We sell end-of-line equipment to small food packers who still stack their cartons by hand.
We need a pallet handling gantry that does this for them: a mid-priced machine, about 20 a year, built to order.

1. Take closed cartons from the packing line and stack them anywhere on a EUR pallet (1200 x 800 x 144 mm, EN 13698-1), turned by 90 degrees where the pattern asks for it.
2. The usual carton is 370 x 270 x 290 mm high. Others are down to 240 mm wide, after a reset with hand tools. Payload is 25 kg.
3. Stack six cartons a minute, two shifts a day, up to 1.4 m above the floor including the pallet. Each carton lands within 5 mm of its place.
4. The line delivers cartons lengthwise, one at a time, 600 mm above the floor.
5. Pallets go in and out at floor level on a hand pallet truck.
6. With its infeed and with doors shut it fits a floor area of 3.5 x 2.4 m, under a 3.2 m ceiling.
7. Without its control cabinet, which is supplied separately, it weighs less than 1.5 t. It stands on concrete.
8. The floor is washed daily. The site has 400 V three-phase and air at 6 bar.
9. Nobody can reach moving parts while they move (ISO 13857, ISO 13855).
10. A stop or power cut must not drop a carton. No axis may hit its end at speed, even if the control has lost its position.
11. Wearing parts come from trade stock.

The maker is an ordinary machine builder: milling, turning, sheet work, welding, sawing and printing in house, with suppliers for castings, mouldings, extrusions, gears, coatings and motion parts.

---

**What six cartons a minute asks**

The farthest carton centre lies 135 mm inside the pallet's end, 1.51 m from the pick. At 1.6 m/s and 2.5 m/s2 that takes 1.6 s. Four layers are 144 + 4 x 290 = 1304 mm high, so a carton passing over them needs the cups at about 1.6 m. At 0.98 m/s and 4 m/s2 the rise takes 1.0 s and the last descent 0.6 s. There and back is 6.4 s, which leaves 3.6 s of the ten for gripping and releasing.

**Over the pallet, not beside it**

A jointed arm beside the pallet would hold 25 kg plus a 3 kg head about 1.5 m out: 28 x 9.81 x 1.5 = 410 N m at rest, through costly low-play gears. A gantry puts that weight on rollers. I choose a bridge on two rails, with the pallet on the floor below and the infeed at one end.

**Lifting under a low ceiling**

A mast sliding up through the bridge would be simple. But the cups must travel from 434 mm (first layer) to 1690 mm (a carton over a full stack), so a mast reaching the bridge at 2.6 m would rise to about 3.9 m. Instead, two fixed columns hang from the bridge and a beam climbs between them. Nothing rises above the bridge's chain arm, at 2.86 m.

The lift carries about 88 kg with payload, or 863 N. One belt at one column would leave 863 x 0.64 = 550 N m for rollers 290 mm apart, a couple of about 1.9 kN pushing them sideways. So each column has a belt, and one 40 mm shaft drives both. With the carriage at its worst end, unequal twist tilts the beam by less than 0.1 mm.

The shaft is in three lengths. Its sleeves lie between the inner bearings, so a loose joint would act as a hinge under the drive belts' pull. They are shrunk on with 0.05 mm of grip.

**Keeping a hanging portal on its rails**

With the lift low, 88 kg hangs 1.9 m below the rails. A 4.5 m/s2 stop makes 750 N m, while the portal's 290 kg gives only 2850 N x 0.19 m = 540 N m against tipping. Each truck therefore has four V rollers above the rail and four below. The rollers are plastic, which is why travel ramps at 2.5 m/s2 and safety stops are held to 4.5.

One belt on the centre line pulls the bridge. With 40 kg of carriage and load 0.4 m off centre, a safety stop makes 72 N m of yaw, or 190 N over rollers 380 mm apart. A second belt isn't worth its parts.

The columns are only 60 mm deep across the cell, so two rollers on the far one straddle a tube on the far wall.

**Carriage and head**

The cups hang 143.5 mm beside the guide rails: 28 kg there makes 39 N m. A single size 20 rail would take this across its 20 mm width, as 2.0 kN. Two rails on seats 88 mm apart take it as 0.45 kN.

Four 100 mm cups at -0.6 bar hold at most 4 x 7850 x 0.06 = 1.9 kN. The hardest stop on the way down, about 13.7 m/s2 on the brake, asks 25 x 23.5 = 590 N. They cover 220 x 254 mm, so cartons under 254 mm wide are picked with the head turned by 90 degrees.

**Drives**

All three axes use the same toothing, 28 teeth of 14 mm pitch, and the same type of 55 mm belt: 392 mm a turn, 62.4 mm pitch radius. That is generous for the cross axis, but one toothed bar and one type of belt serve all three. Gear efficiency is taken as 0.94; moved masses include rotors and are estimates.

- Travel: 5 N m x 16 x 0.94 / 0.0624 = 1200 N. It needs 335 kg x 2.5 = 840 N.
- Lift: 8 N m x 20 gives 2400 N. It needs 242 x 4 + 863 = 1830 N. The 13 N m brake holds 4170 N.
- Cross: 2.4 N m x 10 gives 360 N. It needs 49 x 6 = 290 N.

The free end of each reducer-mounted pulley runs in its own bearing, so the reducer shaft isn't overhung.

**Room to stop**

Rubber buffers can't absorb a bridge at 1.6 m/s. Flags begin 480 mm before the travel buffers and 270 mm before the cross buffers; the lift's photocells switch 130 mm ahead. From each switching point the drive counts the distance left anew, whatever the encoder says, and stops an axis that is too fast for it. Travel needs 32 mm of reaction plus 1.6² / (2 x 4.5) = 284 mm.

**A cell that is also the guard**

At twenty a year, dedicated tooling doesn't pay, apart from the V rail's extrusion die. The cell is sawn stainless 304 tube, welded with laser-cut plates; this suits a washed floor better than bolted slotted profile. The posts are 120 x 120 x 4 mm. A middle post halves each top beam's span: 1.5 kN then bends the 100 x 80 x 4 mm beam by about 0.2 mm, against 1.3 mm without it.

The bridge is slotted aluminium profile, screwed through its cores. Plates are laser-cut or milled 6061, with many of their threads cut in jigs. Rails, columns and beams are cut from extrusions in mill lengths.

The door end has no sill, so the pallet truck rolls in through an opening of 1165 mm between the hinges, then between guides 814 mm apart. The infeed tunnel's light curtain stands 830 mm from the gantry's nearest moving part; 1600 x 0.41 + 128 = 784 mm is required. A slotted funnel guide sets the lane to the carton.

**Cables and air**

Three energy chains follow the three axes. Their radii of 84, 70 and 63 mm are at least seven times the motor or bus cables inside. The control cabinet's cables plug into one connector box on the near wall. The vacuum valve is open without power, and no stop vents the ejector.

**Assembly and service**

The cell is welded and anchored first, then the infeed conveyor and the rails are set. Bridge and columns are built on a table and hoisted in; the lower rollers follow, since they could not pass the rail. The travel drive, cross shaft, lift beam, lift belts, head and chains come next, then panels and doors. Axis belts are open lengths held in clamps, so they change without stripping the shaft. The two endless lift-drive belts do need the shaft raised.

**Check against the brief**

1. Turning: met, 90 degrees. Whole pallet: met. The farthest centre lies 20 mm before the limit switch for the usual carton, and 5 mm before it for a turned 240 mm carton. With the pallet's stop bar 15 mm nearer the doors, that carton would stay 10 mm short of the pallet's far end.
2. Cartons and payload: 240 mm width is met with the head turned, 10 mm inside each carton edge. The reset is met with spanners: two M8 bolts set the funnel guide for 210 to 285 mm. For 25 kg, normal moves are met, and so is a cross-axis stop, by calculation. At the motor's 950 N peak, about 19 m/s2 would put 25 x 19 x 0.38 = 180 N m on a swivel ring rated for 150. The drive therefore holds this axis to 600 N: 600 / 49 = 12.2 m/s2, or 25 x 12.2 x 0.38 = 116 N m. From 1.9 m/s that stop takes 38 mm of reaction plus 1.9² / (2 x 12.2) = 148 mm, within the 270 mm.
3. Six a minute: met on motion time, with grip time to be tested. 1.4 m stack: met, as the cups reach 1880 mm at the limit switch and need 1690. Placing within 5 mm: missed, as the pallet can lie (814 - 800) / 2 = 7 mm off centre between its guides. A pusher must seat it against one of them. The rest is then to be tested; the lane alone has 3 mm of play. Two-shift life of the rollers and the cross shaft: to be tested.
4. Line height of 600 mm: met.
5. Pallet truck access: missed. There is room, but the door bolt's floor socket stands 12 mm high in the middle of the way. It must be sunk flush, with a longer bolt, and rinsed out at the daily wash; its depth and drain are to be worked out. Access is then to be tested.
6. Space: met, at about 3.15 x 2.10 m and 2.86 m high.
7. Mass: about 1000 kg estimated, to be weighed. Eight M16 wedge anchors hold the feet; the buyer's concrete has yet to be checked for them.
8. Supplies: met, with 400 V servos and a 6 bar air unit. Washed floor: to be tested; the floor-level frame is stainless, and the three infeed cables cross on the conveyor's tie rod, so that none lies on the wet floor.
9. Guarding: to be tested. Stopping time must be measured. The travel chain runs 2.6 m up along the top of the near wall, a height that ISO 13857 accepts only for a low risk, so a sheet welded to the top beam closes off the chain's outer side up to 2.7 m.
10. Carton held: met by calculation for lift stops, and for a power cut while air pressure lasts; the cups' sideways grip in a hard cross-axis stop is to be tested. If the air supply fails, only the ejector's check valve holds the vacuum, and leaky card will shorten that. An air tank behind a check valve must feed the ejector until the carton is set down, in a power cut at creep speed, with drives and safety circuit on a battery supply; the sizes of tank and battery are to be worked out. Ends: by calculation, travel and lift stop short from full speed, even on their brakes alone. Travel's 5 N m brake gives 1280 / 335 = 3.8 m/s2 and takes 1.6² / (2 x 3.8) = 337 mm of the 480, which leaves it 0.09 s to grip. The lift then has only 8 mm left of its 130, so that is to be tested. If it loses power late in its ramp on the way down, it may gain speed before the brake grips; how fast it may touch is to be worked out. Missed on the cross axis, which has no brake: after a power cut it may touch its buffers at about 0.4 m/s. A bridge that loses power late in its ramp may touch at about 0.24 m/s. The cross servo needs a brake, and all three axes must slow early enough for their brakes alone to stop them short; brake size, kept within the swivel ring's 150 N m, and lost time are to be worked out.
11. Trade parts: met for belts, rollers, bearings and cups. Missed for the V rails and toothed pulleys, which wear more slowly but are our own parts. Would the buyer accept spares of both from our own shelf?

Price is not costed, so a mid-priced machine isn't shown; parts and hours must be costed before release. One compromise remains at the column feet: the lift belts' return loops are held to 300 N, which still bows a column by an estimated 1.3 mm. How far that shifts a carton is to be measured.

The model below has none of the changes still asked for above. It can't be released without the pallet pusher, the cross brake and earlier slowing, the air tank and battery supply, the flush socket, the buyer's answer on spares and a costing.

design.py (build123d, millimetres) builds the pieces and their assembly, and ends with product, the parts list, where each made piece names the folder of its shop programs. Its other words: bodies: what moves as one, the first standing still; joins: how the copies of a body hold; joints: a tree, each at 0 in the pose drawn; after: joints that move first; stops: copies that meet at the end of a range; couples: gears, screws, belts and cables; cables: drawn only; order: each copy with the way it comes from, and how far; show: about six seconds of the product at work; stands: false if it is held, hung or bolted down; mounted: what a wall, door or bench holds; yearly: how many are made in a year; spec: the ratings, loads, sizes and flows of such a product; drives: what moves each axis; tools: tool points with their payload. Part 1 of 6:

FILE: design.py
"""Pallet handling gantry: a belt-driven X-Z-Y carton palletizer with a swivelling suction head, in a guarded cell."""
import math
from collections import namedtuple

from build123d import *


UP, DOWN, RIGHT, LEFT, FAR, NEAR = (0, 0, 1), (0, 0, -1), (1, 0, 0), (-1, 0, 0), (0, 1, 0), (0, -1, 0)
BOTH = (1, -1)
ON, UNDER = (Align.CENTER, Align.CENTER, Align.MIN), (Align.CENTER, Align.CENTER, Align.MAX)
CUT = Mode.SUBTRACT

# ---- ISO metric screws and DIN 6885 keys
PITCH = {4: 0.7, 5: 0.8, 6: 1, 8: 1.25, 10: 1.5, 12: 1.75, 14: 2, 16: 2}
CLEARANCE = {5: 5.5, 6: 6.6, 8: 9, 10: 11, 12: 13.5, 16: 17.5}
CAP_HEAD = {5: (8.5, 4), 6: (10, 5), 8: (13, 6), 10: (16, 8), 12: (18, 10)}  # across, key
BUTTON_HEAD = {5: (9.5, 2.75, 3), 6: (10.5, 3.3, 4), 8: (14, 4.4, 5)}  # across, high, key
HEX_HEAD = {5: (8, 3.5), 8: (13, 5.3), 10: (16, 6.4), 12: (18, 7.5), 14: (21, 8.8), 16: (24, 10)}  # across flats, high
SINK, DRILL_POINT = 2.24, 118
KEY = {20: (6, 6, 2.8), 25: (8, 7, 3.3), 40: (12, 8, 3.3)}  # by shaft: wide, high, keyway depth in the hub
WASHER = {8: (8.4, 1.6), 10: (10.5, 2), 14: (15, 2.5)}  # bore, thick
NYLON_NUT = {5: (4.7, 6.2), 8: (6.8, 9.2)}  # high: hexagon, overall
RIVET_NUT, RIVET_HEAD, RIVET_GRIP = {6: (9, 14), 8: (11, 17)}, 1, 5  # across, long
PIPE_THREAD = (9.728, 0.907)  # R1/8, ISO 7-1
LEAD_IN, SHAFT_PLAY = 0.5, 0.04

Holes = namedtuple("Holes", "kind d at way depth pitch")
Tube = namedtuple("Tube", "w h wall length")
Fold = namedtuple("Fold", "path t r width")
Plate = namedtuple("Plate", "outline t")
Guide = namedtuple("Guide", "length high foot flare angle")


def bored(d, at, way, depth):
    return Holes("drill", d, at, way, depth, 0)


def clear(m, at, way, depth):
    return bored(CLEARANCE[m], at, way, depth)


def sunk(m, at, way, depth):
    return Holes("sink", m, at, way, depth, 0)


def tapped(m, at, way, depth, pitch=None):
    return Holes("tap", m, at, way, depth, pitch or PITCH[m])


def blind(m, at, way, depth):
    return Holes("blind", m, at, way, depth, PITCH[m])


def nutted(m, at, way):
    """Countersunk holes for rivet nuts in a tube's wall."""
    return Holes("nut", m, at, way, TUBE_WALL, 0)


def cored(at, way):
    """M12 threads in the core bores of a profile."""
    return Holes("core", 12, at, way, CORE_THREAD, PITCH[12])


def grid(xs, ys, zs):
    return [(x, y, z) for x in xs for y in ys for z in zs]


def pair(half, middle=0):
    return middle + half, middle - half


def oblong(x0, x1, y0, y1):
    return [(x0, y0), (x1, y0), (x1, y1), (x0, y1)]


# ---- Cell: welded stainless tube
CELL_X, CELL_Y, CELL_TOP = 1135, 905, 2500  # inner faces of the posts, top of the beams
POST, BEAM_H, TUBE_WALL = 120, 80, 4  # wall
FOOT_T, SILL_Z, MID_Z, MID_DEPTH = 12, 60, 1260, 60
CELL_OUT, BEAM_UNDER, SILL_TOP = CELL_Y + POST, CELL_TOP - BEAM_H, SILL_Z + BEAM_H / 2
CORNER_POST = Tube(POST, POST, TUBE_WALL, BEAM_UNDER - FOOT_T)
END_BEAM = Tube(140, BEAM_H, TUBE_WALL, 2 * CELL_OUT)
TOP_BEAM = Tube(100, BEAM_H, TUBE_WALL, 2 * CELL_X)
SILL = Tube(POST, BEAM_H, TUBE_WALL, 2 * CELL_X)
MID_POST = Tube(POST, MID_DEPTH, TUBE_WALL, BEAM_UNDER - SILL_TOP)
MID_RAIL = Tube(MID_DEPTH, BEAM_H, TUBE_WALL, CELL_X - POST / 2)
BRACE_REACH, BRACE_X = 495, 1165
BRACE = Tube(70, 50, 3, BRACE_REACH * math.sqrt(2))
JAMB, JAMB_X, JAMB_Y = Tube(40, 40, 2, CORNER_POST.length), 1215, 615
END_BEAM_X = CELL_X + END_BEAM.w / 2
FOOT = Plate([(-80, 70), (-80, -205), (-5, -295), (-5, -375), (70, -375), (70, 70)], FOOT_T)
FOOT_HOLES = clear(16, [(-20, -180, FOOT_T), (-2, -255, FOOT_T)], UP, FOOT_T)
LUG_T = 5
BAR_FLANGE = Plate(oblong(-40, 40, -35, 35), LUG_T)
PALLET, PALLET_X = (1200, 800, 144), 435  # EUR pallet, EN 13698-1
CARTON = (370, 270, 290)  # height
PALLET_GUIDE, GUIDE_Y, GUIDE_T = Guide(1105, 90, 58, 100, 30), 407, 3
GUIDE_R, FLARE_NECK, FLARE_UNDER = 4, 20, 12
GUIDE_HOLES = clear(12, grid((55, 555, 1055), [36], [GUIDE_T]), UP, GUIDE_T)
STOP_BAR, STOP_BAR_X = Tube(60, 60, 3, 2 * (CELL_Y - LUG_T)), -200
GUIDE_STAY, GUIDE_STAY_X = Tube(60, 60, 3, CELL_Y - LUG_T - GUIDE_Y - GUIDE_T), 765
SWAY_TUBE, SWAY_Y, SWAY_BRACKET_X, SWAY_WEB_X = Tube(60, 60, 3, 2050), 865, 768, 41
SWAY_PAD = Plate(oblong(-80, 80, -30, 30), LUG_T)
SWAY_WEB = Plate(oblong(0, CELL_OUT - MID_DEPTH - LUG_T - SWAY_Y - SWAY_TUBE.w / 2, -26, 0), LUG_T)
END_SHEET = Fold([(0, 1), (72, 1), (72, 290), (94, 290)], 2, 2, 2 * CELL_OUT)
END_SHEET_Y, END_SHEET_SCREW_X, END_SHEET_NOTCH = (-885, -295, 295, 885), 12, (200, 10)
END_SHEET_HOLES = clear(6, grid([END_SHEET_SCREW_X], END_SHEET_Y, [END_SHEET.t]), UP, END_SHEET.t)

# ---- Guards
MESH_FRAME, MESH_WIRE, MESH_PITCH, PANEL_GAP = 20, 3, (22, 100), 10
TAB_REACH = PANEL_GAP + MESH_FRAME / 2
TAB = Plate(oblong(0, 32, -20, 20), 8)
TAB_HOLE = tapped(6, [(TAB_REACH, 0, TAB.t)], UP, TAB.t)
SIDE_PANEL, SIDE_PANEL_Y, SIDE_TAB_Z = (MID_RAIL.length - 2 * PANEL_GAP, 1100), 995, 400
END_PANEL_UNDER, END_TAB_Z = 20, 900  # the slots under and over the end walls pass no hand, ISO 13857
END_PANEL_H = BEAM_UNDER - PANEL_GAP - END_PANEL_UNDER
END_PANEL_Z = END_PANEL_UNDER + END_PANEL_H / 2
BLANK_STRIP = Plate(oblong(-SIDE_PANEL[0] / 2, SIDE_PANEL[0] / 2, 0, 100), 1.5)  # it keeps fingers 120 from the sway arm, ISO 13857
NARROW_W, INFEED_W, DOOR_W, DOOR_GAP = 250, 1170, 585, 5
INFEED_OPENING = (620, 970)
HINGE_D, HINGE_H, HINGE_PIN, HINGE_Z = 20, 50, (10, 28), (420, 1280, 2000)
DOOR_X, STILE_Y = JAMB_X + JAMB.w / 2, DOOR_GAP + MESH_FRAME / 2
LOCK_PLATE = Plate(oblong(0, 120, -100, 100), LUG_T)
LOCK, LOCK_NOSE, LOCK_BUTTONS = (110, 150, 30), (40, 50), (36, 10, 22)  # the buttons: across, high, from the middle
LOCK_THREADS = tapped(6, grid([LOCK[0] / 2], pair(62), [LUG_T]), UP, LUG_T)
LOCK_HOLES = clear(6, [(x, y, LOCK[2]) for x, y, _ in LOCK_THREADS.at], UP, LOCK[2])
ARMATURE, TONGUE, ARMATURE_SCREWS = (MESH_FRAME, 110, LUG_T), (8, 24, 20), 45
ARMATURE_HOLES = clear(6, grid([0], pair(ARMATURE_SCREWS), [LUG_T]), UP, LUG_T)
DOOR_THREADS = tapped(6, grid([(DOOR_W - MESH_FRAME) / 2], pair(ARMATURE_SCREWS), [0]), DOWN, 15)
DOOR_STOP, DOOR_STOP_Y = Plate(oblong(-40, 40, -40, 0), LUG_T), 100
SHOOT_CASE, SHOOT_D, SHOOT_OUT, SHOOT_TRAVEL, SHOOT_KNOB = (22, MESH_FRAME, 750), 12, 28, 25, (8, 40)
SHOOT_KNOB_Z = 60 - SHOOT_CASE[2]  # near the tail, where the top bolt is reached from the floor
SHOOT_X, SHOOT_Z, KEEPER = DOOR_X - MESH_FRAME - SHOOT_CASE[0] / 2, END_PANEL_H / 2 - 10, (70, 12)
SHOOT_HOLE = bored(SHOOT_D + 2, [(SHOOT_X - END_BEAM_X, -BEAM_H / 2, -STILE_Y)], NEAR, TUBE_WALL)
PLAIN_T, PLAIN_LIP = 2, 28
PLAIN_PANEL = Fold([(-SIDE_PANEL[1] / 2, PLAIN_LIP), (-SIDE_PANEL[1] / 2, -PLAIN_T / 2), (SIDE_PANEL[1] / 2, -PLAIN_T / 2), (SIDE_PANEL[1] / 2, PLAIN_LIP)], PLAIN_T, 2, SIDE_PANEL[0])
PLAIN_HOLES = clear(6, grid(pair(SIDE_TAB_Z), pair((SIDE_PANEL[0] - MESH_FRAME) / 2), [-PLAIN_T]), DOWN, PLAIN_T)
BOX, BOX_AT, BOX_SCREWS, BOX_SOCKETS = (160, 240, 85), (-160, 380), (65, 105), (-60, -20, 20, 60)
GLAND_PITCH, GLAND_OUT, GLAND_H, GLAND_FLATS = 38, 24, 18, {12: 15, 16: 20, 20: 24}  # M12 grips 3 to 6.5, M16 5 to 10, M20 8 to 13
GLANDS = [(12, 0, 0), (12, 0, 1), (16, 1, 1), (12, 1, 0), (12, 2, 0), (12, 3, 0), (12, 3, 1), (20, 4, 1), (16, 4, 0), (16, 5, 0), (20, 5, 1), (16, 2, 1)]  # thread, column, row
AIR_UNIT, AIR_UNIT_AT, AIR_UNIT_SCREWS = (60, 110, 60), (-40, 175), 40
SERVICE_SCREW_HOLES = clear(6, grid(pair(BOX_SCREWS[0], BOX_AT[0]), pair(BOX_SCREWS[1], BOX_AT[1]), [-PLAIN_T]) + grid([AIR_UNIT_AT[0]], pair(AIR_UNIT_SCREWS, AIR_UNIT_AT[1]), [-PLAIN_T]), DOWN, PLAIN_T)
SERVICE_SOCKET_HOLES = bored(32, grid([BOX_AT[0]], [BOX_AT[1] + y for y in BOX_SOCKETS], [-PLAIN_T]) + [(*AIR_UNIT_AT, -PLAIN_T)], DOWN, PLAIN_T)
STOP_BUTTON_HOLE = bored(22.5, [(-420, 200, -PLAIN_T)], DOWN, PLAIN_T)  # IEC 60947-5-1, 22 mm
ENTRY_D, ENTRY_X, ENTRY_Z = 50, 1085, 2340  # M50 x 1.5, where the chain's cables leave the cell
ENTRY_HOLE = bored(ENTRY_D + 0.5, [(ENTRY_Z - MID_Z - (BEAM_UNDER - MID_Z + BEAM_H / 2) / 2, ENTRY_X - (CELL_X + POST / 2) / 2, -PLAIN_T)], DOWN, PLAIN_T)
TIE_BASE, TIE_STAND, SMALL_TIE, BIG_TIE = 28, 6, 20, 56
BUNDLE_Y, EARTH_Z, EARTH_STUD = -933, 340, (8, 16)  # earth

# ---- Aluminium profiles: 45 series, slot 10, and the V rail
CELL, SLOT_Y, CORE_D, CORE_THREAD = 45, 22.5, 10.2, 30
T_SLOT = [(5, 0), (5, -4.5), (10, -4.5), (10, -10), (6.5, -13.5)]
SLOT_NUT, SLOT_NUT_L = [(4.8, -1.5), (4.8, -4.5), (9.5, -4.5), (9.5, -9.5), (7, -12)], 20
SLOT_LIP, JOINER_HEAD, JOINER_NECK, JOINER_L = -T_SLOT[1][1], (18, 5), 9.8, 30
V_RAIL_H, V_RAIL_W, V_RAIL_L, V_DEPTH, V_CORE = 200, 60, 2260, 25, (61, 18)
V_VOID = [(9, 26), (9, 19), (15, 13), (30, 13), (36, 19), (36, 26), (52, 26), (52, 12), (56, 8), (69, 8)]
V_HORN = [(72, 8), (90, 26), (72, 26)]
V_RAIL_THREADS = [cored(grid(pair(V_CORE[0]), pair(V_CORE[1]), [z]), way) for z, way in ((V_RAIL_L / 2, UP), (-V_RAIL_L / 2, DOWN))]
ROLLER_APEX, ROLLER_D, ROLLER_W, ROLLER_OUT = 39, 70, 36, 38
ROLLER_OFFSET = V_RAIL_H / 2 - V_DEPTH + ROLLER_APEX
RAIL_Y, RAIL_Z, RAIL_BRACKET_X = 893, 2550, (-945, -320, 320, 945)  # 2 clear of the top beams, so that the gauge can be set
BRACKET_T, SMALL_BRACKET, RAIL_BRACKET = 6, (45, 40), (90, 86)
RAIL_BRACKET_UP, RAIL_BRACKET_OUT, RAIL_BRACKET_SLOT = pair(SLOT_Y, RAIL_Z - CELL_TOP), 55, 15
TOP_BEAM_HOLES = nutted(8, grid([RAIL_Y + V_RAIL_W / 2 + RAIL_BRACKET_OUT - CELL_OUT + TOP_BEAM.w / 2], [BEAM_H / 2], [x + s * SLOT_Y for x in RAIL_BRACKET_X for s in BOTH]), FAR)
BUFFER, SENSOR_L, SENSOR_GAP, SENSOR_NUT = (40, 30), 58, 2, (17, 4)
BUFFER_GIVE = 20
STOP_BLOCK = Plate(oblong(-40, 66, 0, 40), 25)
STOP_BLOCK_SCREWS = clear(8, grid(pair(SLOT_Y), [40], [STOP_BLOCK.t / 2]), FAR, 40)
STOP_BLOCK_BUFFER = tapped(8, [(0, 22, STOP_BLOCK.t)], UP, STOP_BLOCK.t)
STOP_BLOCK_SENSOR = tapped(12, [(50, 15, STOP_BLOCK.t)], UP, STOP_BLOCK.t, 1)

BRIDGE_X, LIFT_Z, HEAD_Y = -810, 1255, 92  # lift height
X_RANGE, Z_RANGE, Y_REACH, SWIVEL_RANGE = (-20, 1540), (-600, 1000), 400, (0, 90)
BUFFER_POST = (19, 100)  # across flats, long: it stops the bridge with a turning carton 55 short of the doors
X_BRAKING, Y_BRAKING = 480, 270  # room to brake from full speed: from the edge of a flag to the buffers' tips

# ---- Belts and wheels: HTD 14M on the axes, HTD 8M from the lift reducer to the cross shaft
Teeth = namedtuple("Teeth", "count pitch od groove_r groove_depth tip_r width flange_d screw_circle")
BIG, SMALL = Teeth(28, 14, 122, 4.8, 6.3, 1.5, 60, 130, 86), Teeth(36, 8, 90.3, 2.6, 3.6, 0.8, 56, 97, 72)  # toothed bar, grooves H14M and H8M of ISO 13050
FLANK_ANGLE, BELT_TOOTH = 7, 6
BELT_W, BELT_BACK, TRANSFER_BACK, TRANSFER_CENTRES = 55, 4, 2.2, 244
BELT_R = BIG.od / 2 + BELT_BACK
HUB_D, HUB_L, FLANGE_T, FLANGE_PLAY, FLANGE_SCREWS = 58, 12, 2, 0.4, (30, 150, 270)
IDLER_W, IDLER_BORE, FORK = 68, 36, 90
BEARING_D, BEARING_OD, BEARING_W, BEARING_GRIP = 20, 42, 12, 0.02  # 6004-2RS, in an N7 seat
SUPPORT_D, SUPPORT_OD, SUPPORT_SHOULDER, SUPPORT_BALL = 40, 62, 46, 6  # 6908-2RS on the free end of a drive pulley, floating in an H7 seat
AXLE_SHOULDER, SPACER_L = 26, (FORK - IDLER_W) / 2
AXLE_THREADS = [blind(10, [(0, 0, s * FORK / 2)], (0, 0, s), 20) for s in BOTH]
CLAMP, CLAMP_SCREWS, CLAMP_GROOVE, CLAMP_TEETH = Plate(oblong(-45, 45, -48, 48), 13), grid(pair(SLOT_Y), pair(39), [13]), (65, 9.5, 6.3), 6
CLAMP_THREADS, CLAMP_HOLES = tapped(8, CLAMP_SCREWS, UP, CLAMP.t), clear(8, CLAMP_SCREWS, UP, CLAMP.t)
CLAMP_COVER = Plate(CLAMP.outline, 10)
CLAMP_COVER_HOLES = clear(8, [(x, y, CLAMP_COVER.t) for x, y, _ in CLAMP_SCREWS], UP, CLAMP_COVER.t)

# ---- Servos and planetary reducers
Servo = namedtuple("Servo", "size length pilot circle screw shaft shaft_l")
Reducer = namedtuple("Reducer", "d nose ring adapter square pilot circle screw shaft shaft_l ratio")
X_SERVO, X_REDUCER = Servo(100, 175, 95, 115, 8, 19, 40), Reducer(115, 30, 115, 36, 120, 80, 100, 10, 25, 80, 16)
Z_SERVO, Z_REDUCER = Servo(126, 255, 110, 145, 8, 24, 45), Reducer(115, 33, 126, 41, 130, 80, 100, 10, 25, 80, 20)
Y_SERVO, Y_REDUCER = Servo(80, 140, 70, 90, 5, 14, 30), Reducer(80, 20, 60, 30, 90, 60, 70, 6, 20, 70, 10)
HUB_SCREW_Z, HUB_SCREW_SEAT = 14, 5  # the clamp hub's screw, from the servo's flange and from the slit
SERVO_FLANGE, PLUG_D, PLUG_L, PLUG_OUT = 12, 26, 85, 20
SERVO_RIBS = (56, 48, 40)  # grooves round the rear cap, from its end


def bolt_square(circle, z, x=0, y=0):
    return grid(pair(circle / 2 / math.sqrt(2), x), pair(circle / 2 / math.sqrt(2), y), [z])


# ---- Pulley housings of the travel belt
HOUSING_X, HOUSING_T, CHEEK_T, CHEEK_W, CHEEK_H, CHEEK_AXIS, CHEEK_SCREW = END_BEAM_X, 12, 20, 110, 142, 70, 42
CHEEK_Y, X_AXIS_Z = (FORK + CHEEK_T) / 2, CELL_TOP + HOUSING_T + CHEEK_AXIS
CHEEK = Plate(oblong(-CHEEK_W / 2, CHEEK_W / 2, -CHEEK_AXIS, CHEEK_H - CHEEK_AXIS), CHEEK_T)
CHEEK_THREADS = [blind(8, grid(pair(CHEEK_SCREW), [y], [CHEEK_T / 2]), way, 18) for y, way in ((-CHEEK_AXIS, NEAR), (CHEEK_H - CHEEK_AXIS, FAR))]
CHEEK_FLANGE_HOLES = clear(X_REDUCER.screw, bolt_square(X_REDUCER.circle, CHEEK_T), UP, CHEEK_T)
TAKE_UP, TAKE_UP_W = (-20, 4), CLEARANCE[10]  # ends of the idler's slot along the belt
JACK_REACH = CHEEK_W / 2
CHEEK_JACK = tapped(8, [(-JACK_REACH, 0, CHEEK_T / 2)], LEFT, JACK_REACH + TAKE_UP[0])
HOUSING_BASE, HOUSING_LID = Plate(oblong(-66, 66, -95, 95), HOUSING_T), Plate(oblong(-CHEEK_W / 2, CHEEK_W / 2, -FORK / 2 - CHEEK_T, FORK / 2 + CHEEK_T), HOUSING_T)
BASE_SCREWS = (52, 81)
BASE_HOLES = clear(8, grid(pair(BASE_SCREWS[0]), pair(BASE_SCREWS[1]), [HOUSING_T]), UP, HOUSING_T)
BASE_CHEEK_HOLES = sunk(8, grid(pair(CHEEK_SCREW), pair(CHEEK_Y), [0]), DOWN, HOUSING_T)
LID_HOLES = clear(8, grid(pair(CHEEK_SCREW), pair(CHEEK_Y), [HOUSING_T]), UP, HOUSING_T)
END_BEAM_HOLES = [nutted(8, grid(pair(BASE_SCREWS[0]), [BEAM_H / 2], pair(BASE_SCREWS[1])), FAR),
                  nutted(6, grid([END_SHEET_SCREW_X], [BEAM_H / 2], END_SHEET_Y), FAR)]

# ---- Bridge (x from its middle)
BRIDGE_W, BRIDGE_Z, BEAM_X, TRUCK_T = 440, 2575, 175, 15
BRIDGE_TOP, BRIDGE_UNDER = BRIDGE_Z + CELL, BRIDGE_Z - CELL
TRUCK_Y = RAIL_Y - ROLLER_OUT - TRUCK_T
CROSS_BEAM_Y, BEAM_L = TRUCK_Y - CELL, 2 * (TRUCK_Y - 2 * CELL)
RUNG_L, RUNG_Y, RUNG_Z = 2 * (BEAM_X - CELL), (-316, -63, 63, 316, 500), BRIDGE_Z + SLOT_Y
SHAFT_X, SHAFT_D, LIFT_BELT_Y = -922, 40, 640
BELT_WAY, BELT_WAY_R = (70, 24), 6.5  # where the lift belts pass the left beam, 7 clear of back and teeth
BELT_WAY_X = SHAFT_X - BELT_R + (BELT_BACK + BELT_TOOTH) / 2 - BRIDGE_X + BEAM_X
CORES = list(pair(SLOT_Y))
BEAM_THREADS = [cored(grid(CORES, CORES, [s * BEAM_L / 2]), (0, 0, s)) for s in BOTH]
BEAM_HOLES = {s: bored(8, grid([s * CELL], [SLOT_Y], [-y for y in RUNG_Y]), (s, 0, 0), 2 * CELL) for s in BOTH}  # the key's way to the rungs' screws
RUNG_THREADS = [cored([(0, 0, s * RUNG_L / 2)], (0, 0, s)) for s in BOTH]
CORE_X = [s * BEAM_X + c for s in BOTH for c in CORES]
CROSS_BEAM_HOLES = clear(12, grid([CELL], CORES, CORE_X), RIGHT, 2 * CELL)
TRUCK = Plate(oblong(-BRIDGE_W / 2, BRIDGE_W / 2, -140, 140), TRUCK_T)
TRUCK_ROLLER_X, TRUCK_BRACKET_X = (-190, -63, 63, 190), (-140, 0, 140)
TRUCK_TOP_ROLLERS = clear(12, grid(TRUCK_ROLLER_X, [ROLLER_OFFSET], [0]), DOWN, TRUCK_T)
TRUCK_LOW_ROLLERS = clear(12, grid((*TRUCK_ROLLER_X[::3], *pair(115)), [-ROLLER_OFFSET], [0]), DOWN, TRUCK_T)
TRUCK_CORE_HOLES = sunk(12, grid(CORE_X, pair(SLOT_Y, BRIDGE_Z - RAIL_Z), [TRUCK_T]), UP, TRUCK_T)
TRUCK_THREADS = tapped(8, grid(TRUCK_BRACKET_X, [BRIDGE_TOP + SLOT_Y - RAIL_Z], [0]), DOWN, TRUCK_T)
X_EYE_X, X_EYE_Z, X_EYE_OUT = -152, -170, 30
TRUCK_LUG = Plate(oblong(-18, 18, -18, 80), 10)
TRUCK_LUG_HOLES, TRUCK_LUG_SENSOR = clear(6, grid([0], (45, 68), [0]), DOWN, TRUCK_LUG.t), tapped(12, [(0, 0, TRUCK_LUG.t)], UP, TRUCK_LUG.t, 1)
TRUCK_LUG_THREADS = tapped(6, [(X_EYE_X + x, X_EYE_Z + z, 0) for x, z, _ in TRUCK_LUG_HOLES.at], DOWN, TRUCK_T)
X_FLAG = Plate(oblong(-X_BRAKING, BUFFER[1], -20, 60), 3)
THICK = 20
COLUMN_Y, COLUMN_TOP = 755, BRIDGE_UNDER - THICK
COLUMN_END = COLUMN_TOP - V_RAIL_L
COLUMN_CAP = Plate(oblong(-BRIDGE_W / 2, BRIDGE_W / 2, -65, 82), THICK)
CAP_CORE_HOLES = sunk(12, grid(pair(V_CORE[0]), pair(V_CORE[1]), [THICK]), UP, THICK)
CAP_CROSS_HOLES = clear(8, grid(pair(130), pair(SLOT_Y, CROSS_BEAM_Y - COLUMN_Y), [0]), DOWN, THICK)
CAP_BEAM_HOLES = clear(8, grid(pair(BEAM_X - SLOT_Y), [-40], [0]), DOWN, THICK)
FOOT_AXIS, FOOT_CHEEK_SCREW = 80, 30
Z_IDLER_Z, FORK_X, FORK_Y = COLUMN_END + FOOT_AXIS, SHAFT_X - BRIDGE_X, LIFT_BELT_Y - COLUMN_Y
COLUMN_FOOT = Plate([(-160, 30), (-160, -183), (20, -183), (100, -95), (100, 30)], THICK)
COLUMN_FOOT_CORE_HOLES = clear(12, grid(pair(V_CORE[0]), pair(V_CORE[1]), [0]), DOWN, THICK)
COLUMN_FOOT_FORK_HOLES = clear(8, grid(pair(FOOT_CHEEK_SCREW, FORK_X), pair(CHEEK_Y, FORK_Y), [0]), DOWN, THICK)
FOOT_CHEEK = Plate(oblong(-JACK_REACH, FOOT_AXIS, -45, 45), CHEEK_T)
FOOT_CHEEK_THREADS = blind(8, grid([FOOT_AXIS], pair(FOOT_CHEEK_SCREW), [CHEEK_T / 2]), RIGHT, 18)
SWAY_ROLLER_D, SWAY_ROLLER_W, SWAY_PLATE_Z = 40, 24, MID_Z + 36
COLUMN_OUT = COLUMN_Y + V_RAIL_W / 2
SWAY_ARM = Fold([(155, LUG_T / 2), (LUG_T / 2, LUG_T / 2), (LUG_T / 2, 90)], LUG_T, 6, 96)
SWAY_ARM_ROLLERS = clear(12, grid(pair((SWAY_TUBE.w + SWAY_ROLLER_D) / 2, SWAY_Y - COLUMN_OUT), [0], [LUG_T]), UP, LUG_T)
SWAY_ARM_HOLES = clear(8, grid([LUG_T], CORES, (42, 72)), RIGHT, LUG_T)
SHORT_L, UPSTAND_Y, ARM_L = 180, -100, 325
SHORT_THREADS = cored(grid(CORES, [0], [SHORT_L / 2]), UP)
ARM_HOLES = clear(12, grid(CORES, [SLOT_Y], [SLOT_Y - ARM_L / 2]), FAR, CELL)

# ---- Lift drive
PILLOW_H, PILLOW_BOLTS, PILLOW_L, PILLOW_W, PILLOW_FOOT, PILLOW_RING = 49.2, 137, 184, 54, 18, (-19, 30.2)  # UCP208
PILLOW_Y, DECK_TOP = (546, 738), BRIDGE_TOP + THICK
SHAFT_Z, Z_MOTOR_Z = DECK_TOP + PILLOW_H, DECK_TOP + CHEEK_AXIS
Z_MOTOR_X = SHAFT_X + math.sqrt(TRANSFER_CENTRES ** 2 - (Z_MOTOR_Z - SHAFT_Z) ** 2)
BEARING_PLATE = Plate([(-102, -155), (96, -155), (96, -44), (-73, -44), (-73, 44), (96, 44), (96, 150), (-102, 150)], THICK)
BEARING_PLATE_THREADS = tapped(14, grid(pair(PILLOW_BOLTS / 2), [y - LIFT_BELT_Y for y in PILLOW_Y], [THICK]), UP, THICK)
LEFT_BEAM_X, RIGHT_BEAM_X, PROP_X = BRIDGE_X - BEAM_X, BRIDGE_X + BEAM_X, BRIDGE_X - RUNG_L / 2 + CELL
BEARING_BEAM_HOLES = clear(8, grid(pair(SLOT_Y, LEFT_BEAM_X - SHAFT_X), [RUNG_Y[-1] - LIFT_BELT_Y], [THICK]), UP, THICK)
BEARING_RUNG_HOLE = clear(8, [(PROP_X + SLOT_Y - SHAFT_X, RUNG_Y[-1] - LIFT_BELT_Y, THICK)], UP, THICK)
BEARING_CROSS_HOLES = clear(8, grid(pair(80), [CROSS_BEAM_Y - SLOT_Y - LIFT_BELT_Y], [THICK]), UP, THICK)
SLEEVE_Y, SLEEVE_D, SLEEVE_L, SHAFT_END = 420, 55, 84, 765
MID_SHAFT_L, END_SHAFT_L, STUB_L, STUB_END = 2 * SLEEVE_Y - 2, SHAFT_END - SLEEVE_Y - 1, 198, 55
TRANSFER_Y, LONG_KEY, SHORT_KEY = 184, 50, 32
TRANSFER_KEYS = pair(SMALL.width / 2, TRANSFER_Y)
MID_KEYWAYS = [(y, LONG_KEY) for y in TRANSFER_KEYS] + [(y, SHORT_KEY) for y in pair(SLEEVE_Y - SLEEVE_L / 4)]
END_KEYWAYS = [(SLEEVE_L / 4 - 1, SHORT_KEY), (LIFT_BELT_Y - SLEEVE_Y - 1, LONG_KEY)]
STUB_KEYWAYS = [(y - STUB_END, LONG_KEY) for y in TRANSFER_KEYS]
KEYWAY_DEPTH = 5
SLEEVE_GRIP = 0.05  # the sleeves are shrunk on, so that the three lengths bend as one shaft
Z_FACE_Y, STUB_PILLOW_Y = 278, 87
MOTOR_PLATE = Plate(oblong(-102, 96, 45, 335), THICK)
MOTOR_CHEEK_HOLES = sunk(8, grid(pair(CHEEK_SCREW), [Z_FACE_Y - CHEEK_T / 2], [0]), DOWN, THICK)
MOTOR_RUNG_HOLES = clear(8, grid((-85, -25), [RUNG_Y[3]], [THICK]), UP, THICK)
MOTOR_SLOTS, MOTOR_SLOT_L = clear(8, grid([RIGHT_BEAM_X + SLOT_Y - Z_MOTOR_X], (145, 225, RUNG_Y[3]), [THICK]), UP, THICK), 19
MOTOR_PILLOW_THREADS = tapped(14, grid(pair(PILLOW_BOLTS / 2), [STUB_PILLOW_Y], [THICK]), UP, THICK)
RISER = Plate(oblong(-PILLOW_L / 2, PILLOW_L / 2, -PILLOW_W / 2, PILLOW_W / 2), CHEEK_AXIS - PILLOW_H)
RISER_HOLES = bored(15.5, grid(pair(PILLOW_BOLTS / 2), [0], [RISER.t]), UP, RISER.t)
JACK_BLOCK, JACK_BLOCK_X = Plate(oblong(-22, 22, -12, 26), THICK), -824
JACK_BLOCK_HOLES, JACK_BLOCK_THREAD = clear(8, grid(pair(11), [0], [THICK]), UP, THICK), tapped(8, [(-22, 15, THICK / 2)], LEFT, 44)

# ---- Lift beam and cross drive (x from the beam's middle)
LIFT_X, LIFT_BEAM_L, CROSS_WHEEL_Y, LIFT_STUB_L = -776, 1030, 584, 45
LIFT_TRUCK_Y = COLUMN_Y - ROLLER_OUT - TRUCK_T
LIFT_TRUCK_W, LIFT_TRUCK_H, LIFT_ROLLER_Z, ANCHOR_Z = 270, 350, 145, 120
LIFT_TRUCK = Plate(oblong(-LIFT_TRUCK_W / 2, LIFT_TRUCK_W / 2, -LIFT_TRUCK_H / 2, LIFT_TRUCK_H / 2), TRUCK_T)
ANCHOR_X, ANCHOR_SCREWS = SHAFT_X + BELT_R, 38
LIFT_ROLLER_HOLES = clear(12, grid(pair(ROLLER_OFFSET), pair(LIFT_ROLLER_Z), [0]), DOWN, TRUCK_T)
LIFT_CORE_HOLES = sunk(12, grid(pair(SLOT_Y, LIFT_X - BRIDGE_X), CORES, [TRUCK_T]), UP, TRUCK_T)
LIFT_ANCHOR_HOLES = sunk(10, grid([ANCHOR_X + THICK / 2 - BRIDGE_X], [z for middle in pair(ANCHOR_Z) for z in pair(ANCHOR_SCREWS, middle)], [TRUCK_T]), UP, TRUCK_T)
LIFT_ARM_THREADS = blind(6, grid([LIFT_TRUCK_W / 2], CORES, [TRUCK_T / 2]), RIGHT, 14)
LIFT_STUB_THREADS = cored(grid(CORES, CORES, [LIFT_STUB_L / 2]), UP)
ANCHOR = Plate(oblong(-50, 50, -50, LIFT_TRUCK_Y - LIFT_BELT_Y), THICK)
ANCHOR_CLAMP_THREADS = tapped(8, [(x, y, THICK) for x, y, _ in CLAMP_SCREWS], UP, THICK)
ANCHOR_THREADS = blind(10, grid(pair(ANCHOR_SCREWS), [LIFT_TRUCK_Y - LIFT_BELT_Y], [THICK / 2]), FAR, 22)
SIDE_T, SIDE_L, CROSS_BUFFER, CROSS_GIVE = 15, 180, (25, 25), 16.5  # at the buffers' tips the ball blocks are 16.5 from the plates
BLOCK, BLOCK_SCREWS, BLOCK_Y = (44, 75, 30), (16, 18), 39
CROSS_EDGE = Y_REACH + BLOCK_Y + BLOCK[1] / 2 + CROSS_GIVE - CROSS_WHEEL_Y
CROSS_STEP = Y_REACH + SIDE_L / 2 + CROSS_BUFFER[1] - CROSS_WHEEL_Y
CROSS_LEFT, CROSS_STEP_X, CROSS_RIGHT, CROSS_END, CROSS_COVER_Y = -65, 48, 85, 96, (-40, 60)
CROSS_PLATE = Plate([(CROSS_STEP_X, CROSS_EDGE), (CROSS_STEP_X, CROSS_STEP), (CROSS_RIGHT, CROSS_STEP), (CROSS_RIGHT, CROSS_END), (CROSS_LEFT, CROSS_END), (CROSS_LEFT, CROSS_EDGE)], HOUSING_T)
CROSS_TAKE_UP, CROSS_JACK_REACH, CROSS_JACK_WAY = (-3, 7), 32, 9
CROSS_IDLER_PLATE = Plate(CROSS_PLATE.outline + [(-CROSS_JACK_WAY, CROSS_EDGE), (-CROSS_JACK_WAY, -CROSS_JACK_REACH), (CROSS_JACK_WAY, -CROSS_JACK_REACH), (CROSS_JACK_WAY, CROSS_EDGE)], HOUSING_T)
CROSS_JACK = tapped(6, [(0, -CROSS_JACK_REACH, HOUSING_T / 2)], NEAR, CROSS_JACK_REACH + CROSS_TAKE_UP[0])
CROSS_BEAM_SCREWS = clear(8, grid(CORES, [LIFT_BEAM_L / 2 - 11 - CROSS_WHEEL_Y], [HOUSING_T]), UP, HOUSING_T)
CROSS_STUB_SCREWS = clear(8, grid(CORES, [LIFT_TRUCK_Y - LIFT_STUB_L + 12 - CROSS_WHEEL_Y], [HOUSING_T]), UP, HOUSING_T)
CROSS_FLANGE_HOLES = clear(Y_REDUCER.screw, bolt_square(Y_REDUCER.circle, HOUSING_T), UP, HOUSING_T)
CROSS_COVER_THREADS = blind(5, grid([CROSS_RIGHT], CROSS_COVER_Y, [HOUSING_T / 2]), RIGHT, 10)
CROSS_BUFFER_THREAD = blind(6, [(BELT_R + SIDE_T / 2, CROSS_STEP, HOUSING_T / 2)], NEAR, 14)
CROSS_COVER = Plate(oblong(-70, 80, -CELL - HOUSING_T, CELL + HOUSING_T), 2)
CROSS_COVER_HOLES = clear(5, grid(CROSS_COVER_Y, pair(CELL + HOUSING_T / 2), [CROSS_COVER.t]), UP, CROSS_COVER.t)
GUIDE_RAIL, GUIDE_RAIL_L, GUIDE_PITCH = [(10, 0), (10, 7), (7.5, 9), (7.5, 11), (10, 13), (10, 16), (8.5, 17.5)], 984, 60  # size 20 profile rail
GUIDE_SCREWS = clear(5, grid([0], [GUIDE_PITCH * (k - 7.5) for k in range(16)], [9]), UP, 9)
RAIL_SEAT_W, RAIL_SEAT = 21, 1  # milled parallel in the lift beam; each rail is pushed against the seat's left edge
RAIL_SEAT_X = SLOT_Y - GUIDE_RAIL[0][0] + RAIL_SEAT_W / 2

# ---- Carriage and head (from the beam's middle and the carriage's)
THIN, CARRIAGE_Z, SWIVEL_X = 10, CELL - RAIL_SEAT + BLOCK[2], 166
SIDE_X, SIDE_SCREWS_Y, GUSSET_Y, GUSSET_SCREWS_X, GUSSET_SCREWS_Z = BELT_R + SIDE_T / 2, (-38, 0, 38), SIDE_L / 4, (30, 100), (40, 120)
BLOCK_HOLES_AT = grid(pair(BLOCK_SCREWS[0], SLOT_Y), [y + d for y in pair(BLOCK_Y) for d in pair(BLOCK_SCREWS[1])], [THIN])
TOP_PLATE = Plate(oblong(-22, BELT_R + SIDE_T, -120, 120), THIN)
CARRIAGE_BLOCK_HOLES, CARRIAGE_SIDE_HOLES = clear(5, BLOCK_HOLES_AT, UP, THIN), clear(6, grid([SIDE_X], SIDE_SCREWS_Y, [THIN]), UP, THIN)
TOP_SENSOR_THREADS = tapped(12, grid([41], pair(108), [THIN]), UP, THIN, 1)
TOP_BRACKET_THREADS = tapped(5, grid([-10], CORES, [THIN]), UP, THIN)
TOP_BRAKING_THREAD = tapped(12, [(TOP_BRACKET_THREADS.at[0][0], 0, THIN)], UP, THIN, 1)  # the braking switch stands between the chain hanger's screws
SIDE_PLATE = Plate(oblong(-SIDE_L / 2, SIDE_L / 2, -CARRIAGE_Z, CARRIAGE_Z), SIDE_T)
SIDE_THREADS = [blind(6, grid(SIDE_SCREWS_Y, [s * CARRIAGE_Z], [SIDE_T / 2]), (0, s, 0), 14) for s in BOTH]
CROSS_CLAMP_Y = pair(SIDE_L / 4)
SIDE_CLAMP_HOLES = clear(8, [(middle + x, y, SIDE_T) for middle in CROSS_CLAMP_Y for x, y, _ in CLAMP_SCREWS], UP, SIDE_T)
SIDE_GUSSET_HOLES = sunk(6, grid(pair(GUSSET_Y), [z - CARRIAGE_Z for z in GUSSET_SCREWS_Z], [0]), DOWN, SIDE_T)
GUSSET = Plate([(0, 0), (140, 0), (140, 20), (30, 140), (0, 140)], THIN)
GUSSET_THREADS = [blind(6, grid(GUSSET_SCREWS_X, [0], [THIN / 2]), NEAR, 14), blind(6, grid([0], GUSSET_SCREWS_Z, [THIN / 2]), LEFT, 14)]
DECK = Plate([(-5, -75), (88, -75), (88, -285), (236, -285), (236, 90), (195, 215), (108, 215), (88, 75), (-5, 75)], THIN)
SWIVEL, SWIVEL_SCREWS, TABLE_D, TABLE_H, TABLE_CIRCLE = (100, 120, 55), (35, 30), 80, 12, 62
TABLE_RING = (66, 15)  # the crossed-roller ring that takes the carton's tilting moment
EJECTOR, EJECTOR_AT, EJECTOR_SCREWS = (66, 220, 58), (152, 204), grid(pair(22), (-90, -10), [0])
VALVES, VALVES_AT, VALVES_SCREWS = (72, 150, 60), (192, -200), grid([0], pair(60), [0])
NODE, NODE_AT, NODE_SCREWS = (48, 100, 26), (122, -222), clear(5, grid([0], pair(42), [6]), UP, 6)
DECK_GUSSET_HOLES = sunk(6, grid([BELT_R + SIDE_T + x for x in GUSSET_SCREWS_X], pair(GUSSET_Y), [0]), DOWN, THIN)
DECK_SWIVEL_HOLES = clear(6, grid(pair(SWIVEL_SCREWS[0], SWIVEL_X), pair(SWIVEL_SCREWS[1]), [THIN]), UP, THIN)
DECK_PORT = bored(24, [(SWIVEL_X, 0, THIN)], UP, THIN)
DECK_UNIT_HOLES = clear(5, [(x + u, y + v, 0) for (x, y), screws in ((EJECTOR_AT, EJECTOR_SCREWS), (VALVES_AT, VALVES_SCREWS)) for u, v, _ in screws], DOWN, THIN)
DECK_NODE_THREADS = tapped(5, [(NODE_AT[0], NODE_AT[1] + y, THIN) for _, y, _ in NODE_SCREWS.at], UP, THIN)
STEM_D, STEM_L, STEM_FLANGE, STEM_BORE, STEM_PORT_Z, SEAL = 44, 91, 10, (16, 46), 59, (18, 2, 1.5)
STEM_HOLES = clear(6, bolt_square(TABLE_CIRCLE, STEM_L - STEM_FLANGE), DOWN, STEM_FLANGE)
STEM_THREADS = blind(6, bolt_square(28, 0), DOWN, 14)
STEM_PORTS = [tapped(PIPE_THREAD[0], [(x * STEM_D / 2, y * STEM_D / 2, STEM_PORT_Z)], (x, y, 0), STEM_D / 2 - 5, PIPE_THREAD[1]) for x, y, _ in (RIGHT, FAR, LEFT, NEAR)]
CUP_D, CUP_H, CUP_X, CUP_Y, HOLDER_L, HOLDER_TOP = 100, 50, 60, 77, 63, 40
CUP_PLATE = Plate([(s * x, s * y) for s in BOTH for x, y in ((80, -99), (80, -55), (35, -55), (35, 55), (80, 55), (80, 99))], THIN)
CUP_PLATE_STEM_HOLES = clear(6, STEM_THREADS.at, DOWN, THIN)
CUP_PLATE_HOLES = clear(16, grid(pair(CUP_X), pair(CUP_Y), [THIN]), UP, THIN)

# ---- Energy chains and their mounts
Chain = namedtuple("Chain", "w h pitch r unbarred")
X_CHAIN, Z_CHAIN, Y_CHAIN = Chain(70, 35, 50, 84, 3), Chain(70, 35, 50, 70, 3), Chain(40, 24, 30, 63, 3)
CHAIN_END, CHAIN_WALL, LOOP_LINKS = 75, 3, 4
X_CHAIN_Y, X_CHAIN_END, X_CHAIN_LINKS, X_LOOP_LINKS = -975, 1040, 38, 3
Z_CHAIN_Y, Z_CHAIN_END, Z_CHAIN_LINKS, Z_LOOP_LINKS = -835, 1900, 22, 7
Y_CHAIN_X, Y_CHAIN_END, Y_CHAIN_LINKS, Y_LOOP_LINKS = -905, -448, 24, 6
TRAY_T, TRAY_POST_D, TRAY_POST_X = 3, 25, (-640, 10, 660)
TRAY_Z = BRIDGE_TOP + SHORT_L - 2 * X_CHAIN.r - X_CHAIN.h - TRAY_T
TRAY_POST_L = TRAY_Z - CELL_TOP
CHAIN_SHEET, CHAIN_SHEET_Z = Fold([(1, 0), (1, 259), (10, 259)], 2, 2, 2220), 2440  # it shuts off the travel chain's outer side up to 2700, ISO 13857
TRAY_POST_THREAD = blind(6, [(0, 0, TRAY_POST_L)], UP, 14)
X_TRAY = Fold([(-43, 26), (-43, TRAY_T / 2), (43, TRAY_T / 2), (43, 26)], TRAY_T, 3, 2180)
X_TRAY_HOLES = clear(6, grid([0], TRAY_POST_X, [TRAY_T]), UP, TRAY_T)
X_TRAY_CHAIN_HOLES = clear(5, grid([0], pair(SLOT_Y, X_CHAIN_END), [TRAY_T]), UP, TRAY_T)
Z_ARM_X = BRIDGE_X + LIFT_TRUCK_W / 2
Z_CHAIN_BACK = Z_ARM_X - 2 * Z_CHAIN.r - Z_CHAIN.h
Z_HANGER = Fold([(85, 2), (-2, 2), (-2, 90)], 4, 4, CHAIN_END)
Z_HANGER_HOLES = clear(8, grid([BRIDGE_X + SLOT_Y - Z_CHAIN_BACK], CORES, [Z_HANGER.t]), UP, Z_HANGER.t)
Z_HANGER_CHAIN_HOLES = clear(5, grid([0], CORES, [-Z_CHAIN_Y - COLUMN_OUT]), RIGHT, Z_HANGER.t)
Z_ARM = Plate(oblong(-TRUCK_T / 2 - 3, 150, -CHAIN_END / 2, CHAIN_END / 2), LUG_T)
Z_ARM_HOLES = clear(6, grid([0], CORES, [LUG_T]), UP, LUG_T)
Z_ARM_THREADS = tapped(5, grid([-Z_CHAIN_Y - LIFT_TRUCK_Y - TRUCK_T / 2], CORES, [LUG_T]), UP, LUG_T)
Y_TRAY_X = Y_CHAIN_X - LIFT_X - 27
Y_TRAY = Fold([(-8, TRAY_T / 2), (Y_TRAY_X, TRAY_T / 2), (Y_TRAY_X, 26)], TRAY_T, 3, 980)
Y_TRAY_SCREWS = (145, 430)
Y_TRAY_HOLES = clear(5, grid([-SLOT_Y], sorted(b * y for b in BOTH for y in Y_TRAY_SCREWS), [TRAY_T]), UP, TRAY_T)
Y_TRAY_CHAIN_HOLES = clear(5, grid([Y_CHAIN_X - LIFT_X], pair(SLOT_Y, Y_CHAIN_END), [TRAY_T]), UP, TRAY_T)
Y_FLAG_Y = sum(Y_TRAY_SCREWS) / 2
Y_FLAG = Plate(oblong(-33, -3, *pair(Y_REACH - Y_BRAKING - Y_FLAG_Y)), THIN)  # it lies on the tray, under two of its screws
Y_FLAG_HOLES = clear(5, grid([-SLOT_Y], [y - Y_FLAG_Y for y in Y_TRAY_SCREWS], [THIN]), UP, THIN)
Y_HANGER_H = CELL + TRAY_T + 2 * Y_CHAIN.r + Y_CHAIN.h - CARRIAGE_Z - THIN
Y_HANGER = Fold([(0, TRAY_T / 2), (-32, TRAY_T / 2), (-32, Y_HANGER_H + TRAY_T / 2), (Y_CHAIN_X - LIFT_X - 18, Y_HANGER_H + TRAY_T / 2)], TRAY_T, 3, CHAIN_END)
Y_HANGER_HOLES = clear(5, [(x, y, TRAY_T) for x, y, _ in TOP_BRACKET_THREADS.at], UP, TRAY_T)
Y_HANGER_SWITCH_HOLE = clear(12, [(x, y, TRAY_T) for x, y, _ in TOP_BRAKING_THREAD.at], UP, TRAY_T)
Y_HANGER_CHAIN_HOLES = clear(5, grid([Y_CHAIN_X - LIFT_X], CORES, [Y_HANGER_H]), DOWN, TRAY_T)
CLIP_Y, CLIP_OUT, CLIP_UP = (-680, -460, -228), 10, 20
MOTOR_OVER_Z = 2420  # the cross motor's cable crosses to the lift chain above what rises with the lift
SLOT_COVER = [(6, 0.8), (6, 0), (5, 0), (5, -SLOT_LIP), (5.4, -SLOT_LIP), (4.4, -6.5), (4, -6.5), (4, 0)]
SLOT_COVER_L, SLOT_COVER_Z = 1300, 1180

# ---- Infeed conveyor
CONVEYOR_END, CONVEYOR_L, CONVEYOR_HALF, CONVEYOR_TOP, CHANNEL_Z = -385, 1425, 250, 600, 505  # height and outer end
CONVEYOR_X, CHANNEL_H, CHANNEL_T = CONVEYOR_END - CONVEYOR_L / 2, 100, 3
ROLL_D, ROLL_PITCH, ROLLS, ROUND_BELT, ROLL_GROOVE_D, ROLL_GROOVES = 50, 75, 19, 4, 38, (-215, -190)
ROLL_X = [ROLL_PITCH * (k - (ROLLS - 1) / 2) for k in range(ROLLS)]

CHANNEL = Fold([(55, CHANNEL_T / 2), (CHANNEL_T / 2, CHANNEL_T / 2), (CHANNEL_T / 2, CHANNEL_H - CHANNEL_T / 2), (55, CHANNEL_H - CHANNEL_T / 2)], CHANNEL_T, 3, CONVEYOR_L)
MOTOR_ROLL, ROLL_STUB, ROLL_SPACER = 10, 8, (8.4, 14, 12)  # the eleventh roller drives; its lead leaves through a hollow M12 x 1 stub
IDLE_X = ROLL_X[:MOTOR_ROLL] + ROLL_X[MOTOR_ROLL + 1:]
CHANNEL_HOLES = clear(8, grid([CHANNEL_T], ROLL_X, [CONVEYOR_TOP - ROLL_D / 2 - CHANNEL_Z]), RIGHT, CHANNEL_T)
DRIVE_SIDE_HOLES = CHANNEL_HOLES._replace(at=[p for p in CHANNEL_HOLES.at if p[1] in IDLE_X])
DRIVE_SIDE_STUB_HOLE = bored(12.5, [CHANNEL_HOLES.at[MOTOR_ROLL]], RIGHT, CHANNEL_T)
PIPE_D, PIPE_WALL, LEG_X, LEG_Y, LEG_FOOT = 48.3, 2, (-490, -1650), 280, (120, 28)
LEG_L, TIE_SOCKET, TIE_SCREW = CHANNEL_Z - LEG_FOOT[1], 62, 42
LEG_PLUG = 85
LEG_HOLE = clear(6, [(PIPE_D / 2, 0, 72)], RIGHT, 2 * PIPE_WALL)  # above the tee clamp
TIE_FROM, TIE_TO = -LEG_Y - 35, -CELL_Y + 12
TIE_L = TIE_FROM - TIE_TO
ROD_TIE_UP = 40  # from the middle of the tie rod to that of the cables on it
SILL_HOLES = nutted(8, grid([POST / 2], [0], pair(TIE_SCREW, LEG_X[0])), RIGHT)
CARTON_STOP = Fold([(38, CHANNEL_T / 2), (CHANNEL_T / 2, CHANNEL_T / 2), (CHANNEL_T / 2, 150)], CHANNEL_T, 3, 560)
CHANNEL_TOP, STOP_X = CHANNEL_Z + CHANNEL_H, LIFT_X + SWIVEL_X + CARTON[0] / 2
CARTON_GUIDE, LANE_END, LANE_PLAY = Guide(1180, 90, 68, 100, 16), STOP_X - 10, 3
EYE_X, EYE_Z, EYE_BACK, EYE_OUT = 35, 50, 25, 3
CARTON_GUIDE_WINDOW = bored(16, [(EYE_X, -GUIDE_T, EYE_Z)], NEAR, GUIDE_T)
PHOTOCELL_LUG = Plate(oblong(-18, 18, GUIDE_T, EYE_Z + 18), LUG_T)
PHOTOCELL_THREAD = tapped(12, [(0, EYE_Z, LUG_T)], UP, LUG_T, 1)
FUNNEL_Y, FUNNEL_BAR, FUNNEL_KNEE, FUNNEL_DROP, FUNNEL_ANGLE = HEAD_Y - CARTON[1] / 2 - LANE_PLAY, 30, -715, 208, 20  # it steers the carton against the far guide
FUNNEL_ARM_X, FUNNEL_ARM_W, FUNNEL_SETTING, FUNNEL_SPACER = (-680, -460), 50, (-60, 15), (8.4, 20, 25)  # set for cartons 210 to 285 wide
FUNNEL_MOUTH, FUNNEL_BOLT_Y = FUNNEL_KNEE - FUNNEL_DROP / math.tan(math.radians(FUNNEL_ANGLE)), -LEG_Y - FUNNEL_Y
FUNNEL_ARM_END = FUNNEL_BOLT_Y + FUNNEL_SETTING[0] - 15
FUNNEL = Plate([(0, -FUNNEL_BAR), (0, 0), (FUNNEL_KNEE, 0), (FUNNEL_MOUTH, -FUNNEL_DROP), (FUNNEL_MOUTH, -FUNNEL_DROP - FUNNEL_BAR), (FUNNEL_KNEE, -FUNNEL_BAR),
                *[(x + s * FUNNEL_ARM_W / 2, y) for x in FUNNEL_ARM_X for s, y in ((-1, -FUNNEL_BAR), (-1, FUNNEL_ARM_END), (1, FUNNEL_ARM_END), (1, -FUNNEL_BAR))]], 8)
FUNNEL_SLOTS, FUNNEL_SLOT_L = [(x, FUNNEL_BOLT_Y + sum(FUNNEL_SETTING) / 2) for x in FUNNEL_ARM_X], FUNNEL_SETTING[1] - FUNNEL_SETTING[0] + CLEARANCE[8]
FUNNEL_HOLES = clear(8, [(LEG_Y - CONVEYOR_HALF, LANE_END + x - CONVEYOR_X, CHANNEL_H) for x in FUNNEL_ARM_X], UP, CHANNEL_T)
HOOD_Y, HOOD_T, TUNNEL_H, APRON_DEPTH = 302, 2, 379, 82
TUNNEL = Fold([(-HOOD_Y, 0), (-HOOD_Y, TUNNEL_H), (HOOD_Y, TUNNEL_H), (HOOD_Y, 0)], HOOD_T, 2, CONVEYOR_L - CONVEYOR_END - DOOR_X)
TUNNEL_FLOOR, TUNNEL_FLOOR_Z = Plate(oblong(-TUNNEL.width, 0, -CONVEYOR_HALF, CONVEYOR_HALF), HOOD_T), CHANNEL_Z + 7
APRON = Fold([(-HOOD_Y, APRON_DEPTH), (-HOOD_Y, 0), (HOOD_Y, 0), (HOOD_Y, APRON_DEPTH)], HOOD_T, 2, CHANNEL_Z - END_PANEL_UNDER)
BLANK_W, BLANK_H, BLANK_CORNER = CHANNEL.path[0][0] - CHANNEL_T, CHANNEL_H - 2 * CHANNEL_T - 0.5, CHANNEL.r + 1
BLANK_NOTCH_Y, BLANK_NOTCH_Z = 26, (16, 28)  # the light curtain's cable is laid in from the side
CHANNEL_BLANK = Plate([(0, BLANK_CORNER), (BLANK_CORNER, 0), (BLANK_W, 0), (BLANK_W, BLANK_NOTCH_Z[0]), (BLANK_NOTCH_Y, BLANK_NOTCH_Z[0]), (BLANK_NOTCH_Y, BLANK_NOTCH_Z[1]), (BLANK_W, BLANK_NOTCH_Z[1]),
                       (BLANK_W, BLANK_H), (BLANK_CORNER, BLANK_H), (0, BLANK_H - BLANK_CORNER)], HOOD_T)  # it shuts a conveyor side where that passes the guard, ISO 13857
CURTAIN, CURTAIN_AT, CURTAIN_SCREWS = (30, 30, 370), TUNNEL.width / 2 - 25, 140
CURTAIN_HOLES = [clear(5, grid([s * (HOOD_Y + HOOD_T / 2)], [CURTAIN_AT], pair(CURTAIN_SCREWS, CURTAIN[2] / 2)), (s, 0, 0), HOOD_T) for s in BOTH]
STOP_BOX, STOP_BOX_AT, STOP_BOX_SCREWS = (70, 70, 55), (-180, 170), 25
STOP_BOX_HOLES = clear(5, grid(pair(STOP_BOX_SCREWS, STOP_BOX_AT[0]), [STOP_BOX_AT[1]], [TUNNEL_H - HOOD_T / 2]), DOWN, HOOD_T)


# ---------------------------------------------------------------- Features

def at(origin, z=UP, x=None):
    return Location(Plane(origin, x_dir=x, z_dir=z))


def drill(*tables):
    """Cuts tables of holes in the piece that is being built. Threads are plain, at their major diameter."""
    for h in tables:
        mouths = [at(p, h.way) for p in h.at]
        with Locations(*mouths):
            Cylinder(hole_size(h) / 2, h.depth, align=UNDER, mode=CUT)
            if sink_size(h):
                Cone(h.d / 2, sink_size(h) / 2, (sink_size(h) - h.d) / 2, align=UNDER, mode=CUT)
        if h.kind == "blind":
            r, depth = tap_drill(h) / 2, pilot_depth(h)
            with Locations(*mouths):
                Cylinder(r, depth, align=UNDER, mode=CUT)
            with Locations(*[m * Pos(0, 0, -depth) for m in mouths]):
                Cone(0, r, r / math.tan(math.radians(DRILL_POINT / 2)), align=UNDER, mode=CUT)


def hole_size(h):
    return CLEARANCE[h.d] if h.kind == "sink" else RIVET_NUT[h.d][0] if h.kind == "nut" else h.d


def sink_size(h):
    return SINK * h.d if h.kind == "sink" else hole_size(h) + 2 * RIVET_HEAD if h.kind == "nut" else 0


def tap_drill(h):
    return math.ceil((h.d - h.pitch) * 10 - 0.01) / 10 if h.d < 12 else math.floor((h.d - h.pitch) * 10 + 0.01) / 10


def pilot_depth(h):
    return h.depth + 3 * h.pitch


def outline(points):
    with BuildSketch() as sketch:
        with BuildLine():
            Polyline(*points, close=True)
        make_face()
    return sketch.sketch


def mirrored(half):
    """A whole outline from its right half."""
    return half + [(-x, y) for x, y in half[::-1]]


def block(x, y, z, mode=Mode.ADD):
    """A box between two x, two y and two z."""
    with Locations((sum(x) / 2, sum(y) / 2, sum(z) / 2)):
        Box(abs(x[1] - x[0]), abs(y[1] - y[0]), abs(z[1] - z[0]), mode=mode)


def boss(d, length, origin=(0, 0, 0), way=UP, mode=Mode.ADD):
    with Locations(at(origin, way)):
        Cylinder(d / 2, length, align=ON, mode=mode)


def hexagon(across, z0, z1, mode=Mode.ADD):
    with BuildSketch(Plane.XY.offset(z0)) as sketch:
        RegularPolygon(across / 2, 6, major_radius=False)
    extrude(sketch.sketch, amount=z1 - z0, mode=mode)


def turned(profile):
    """Revolves (radius, z) points about z."""
    revolve(Plane.XZ * outline(profile), Axis.Z)


def slab(plate):
    extrude(outline(plate.outline), amount=plate.t, dir=UP)


def slots(centres, length, width, depth, angle=0, z=0):
    with BuildSketch(Plane.XY.offset(z)) as sketch:
        with Locations(*[c[:2] for c in centres]):
            SlotOverall(length, width, rotation=angle)
    extrude(sketch.sketch, amount=depth, mode=CUT)


def fold(sheet):
    """Folded sheet: its path is the middle of the metal in XZ, and its width lies along Y."""
    with BuildSketch(Plane.XZ) as sketch:
        with BuildLine():
            FilletPolyline(*sheet.path, radius=sheet.r + sheet.t / 2)
        trace(line_width=sheet.t)
    extrude(sketch.sketch, amount=sheet.width / 2, both=True)


def hub_keyway(bore, z):
    wide, _, deep = KEY[bore]
    block((0, bore / 2 + deep), pair(wide / 2), z, CUT)


def shaft_keyways(keyways, side=1):
    with BuildSketch(Plane.YZ.offset(side * (SHAFT_D / 2 - KEYWAY_DEPTH))) as sketch:
        for z, length in keyways:
            with Locations((0, z)):
                SlotOverall(length, KEY[SHAFT_D][0], rotation=90)
    extrude(sketch.sketch, amount=side * KEYWAY_DEPTH, mode=CUT)
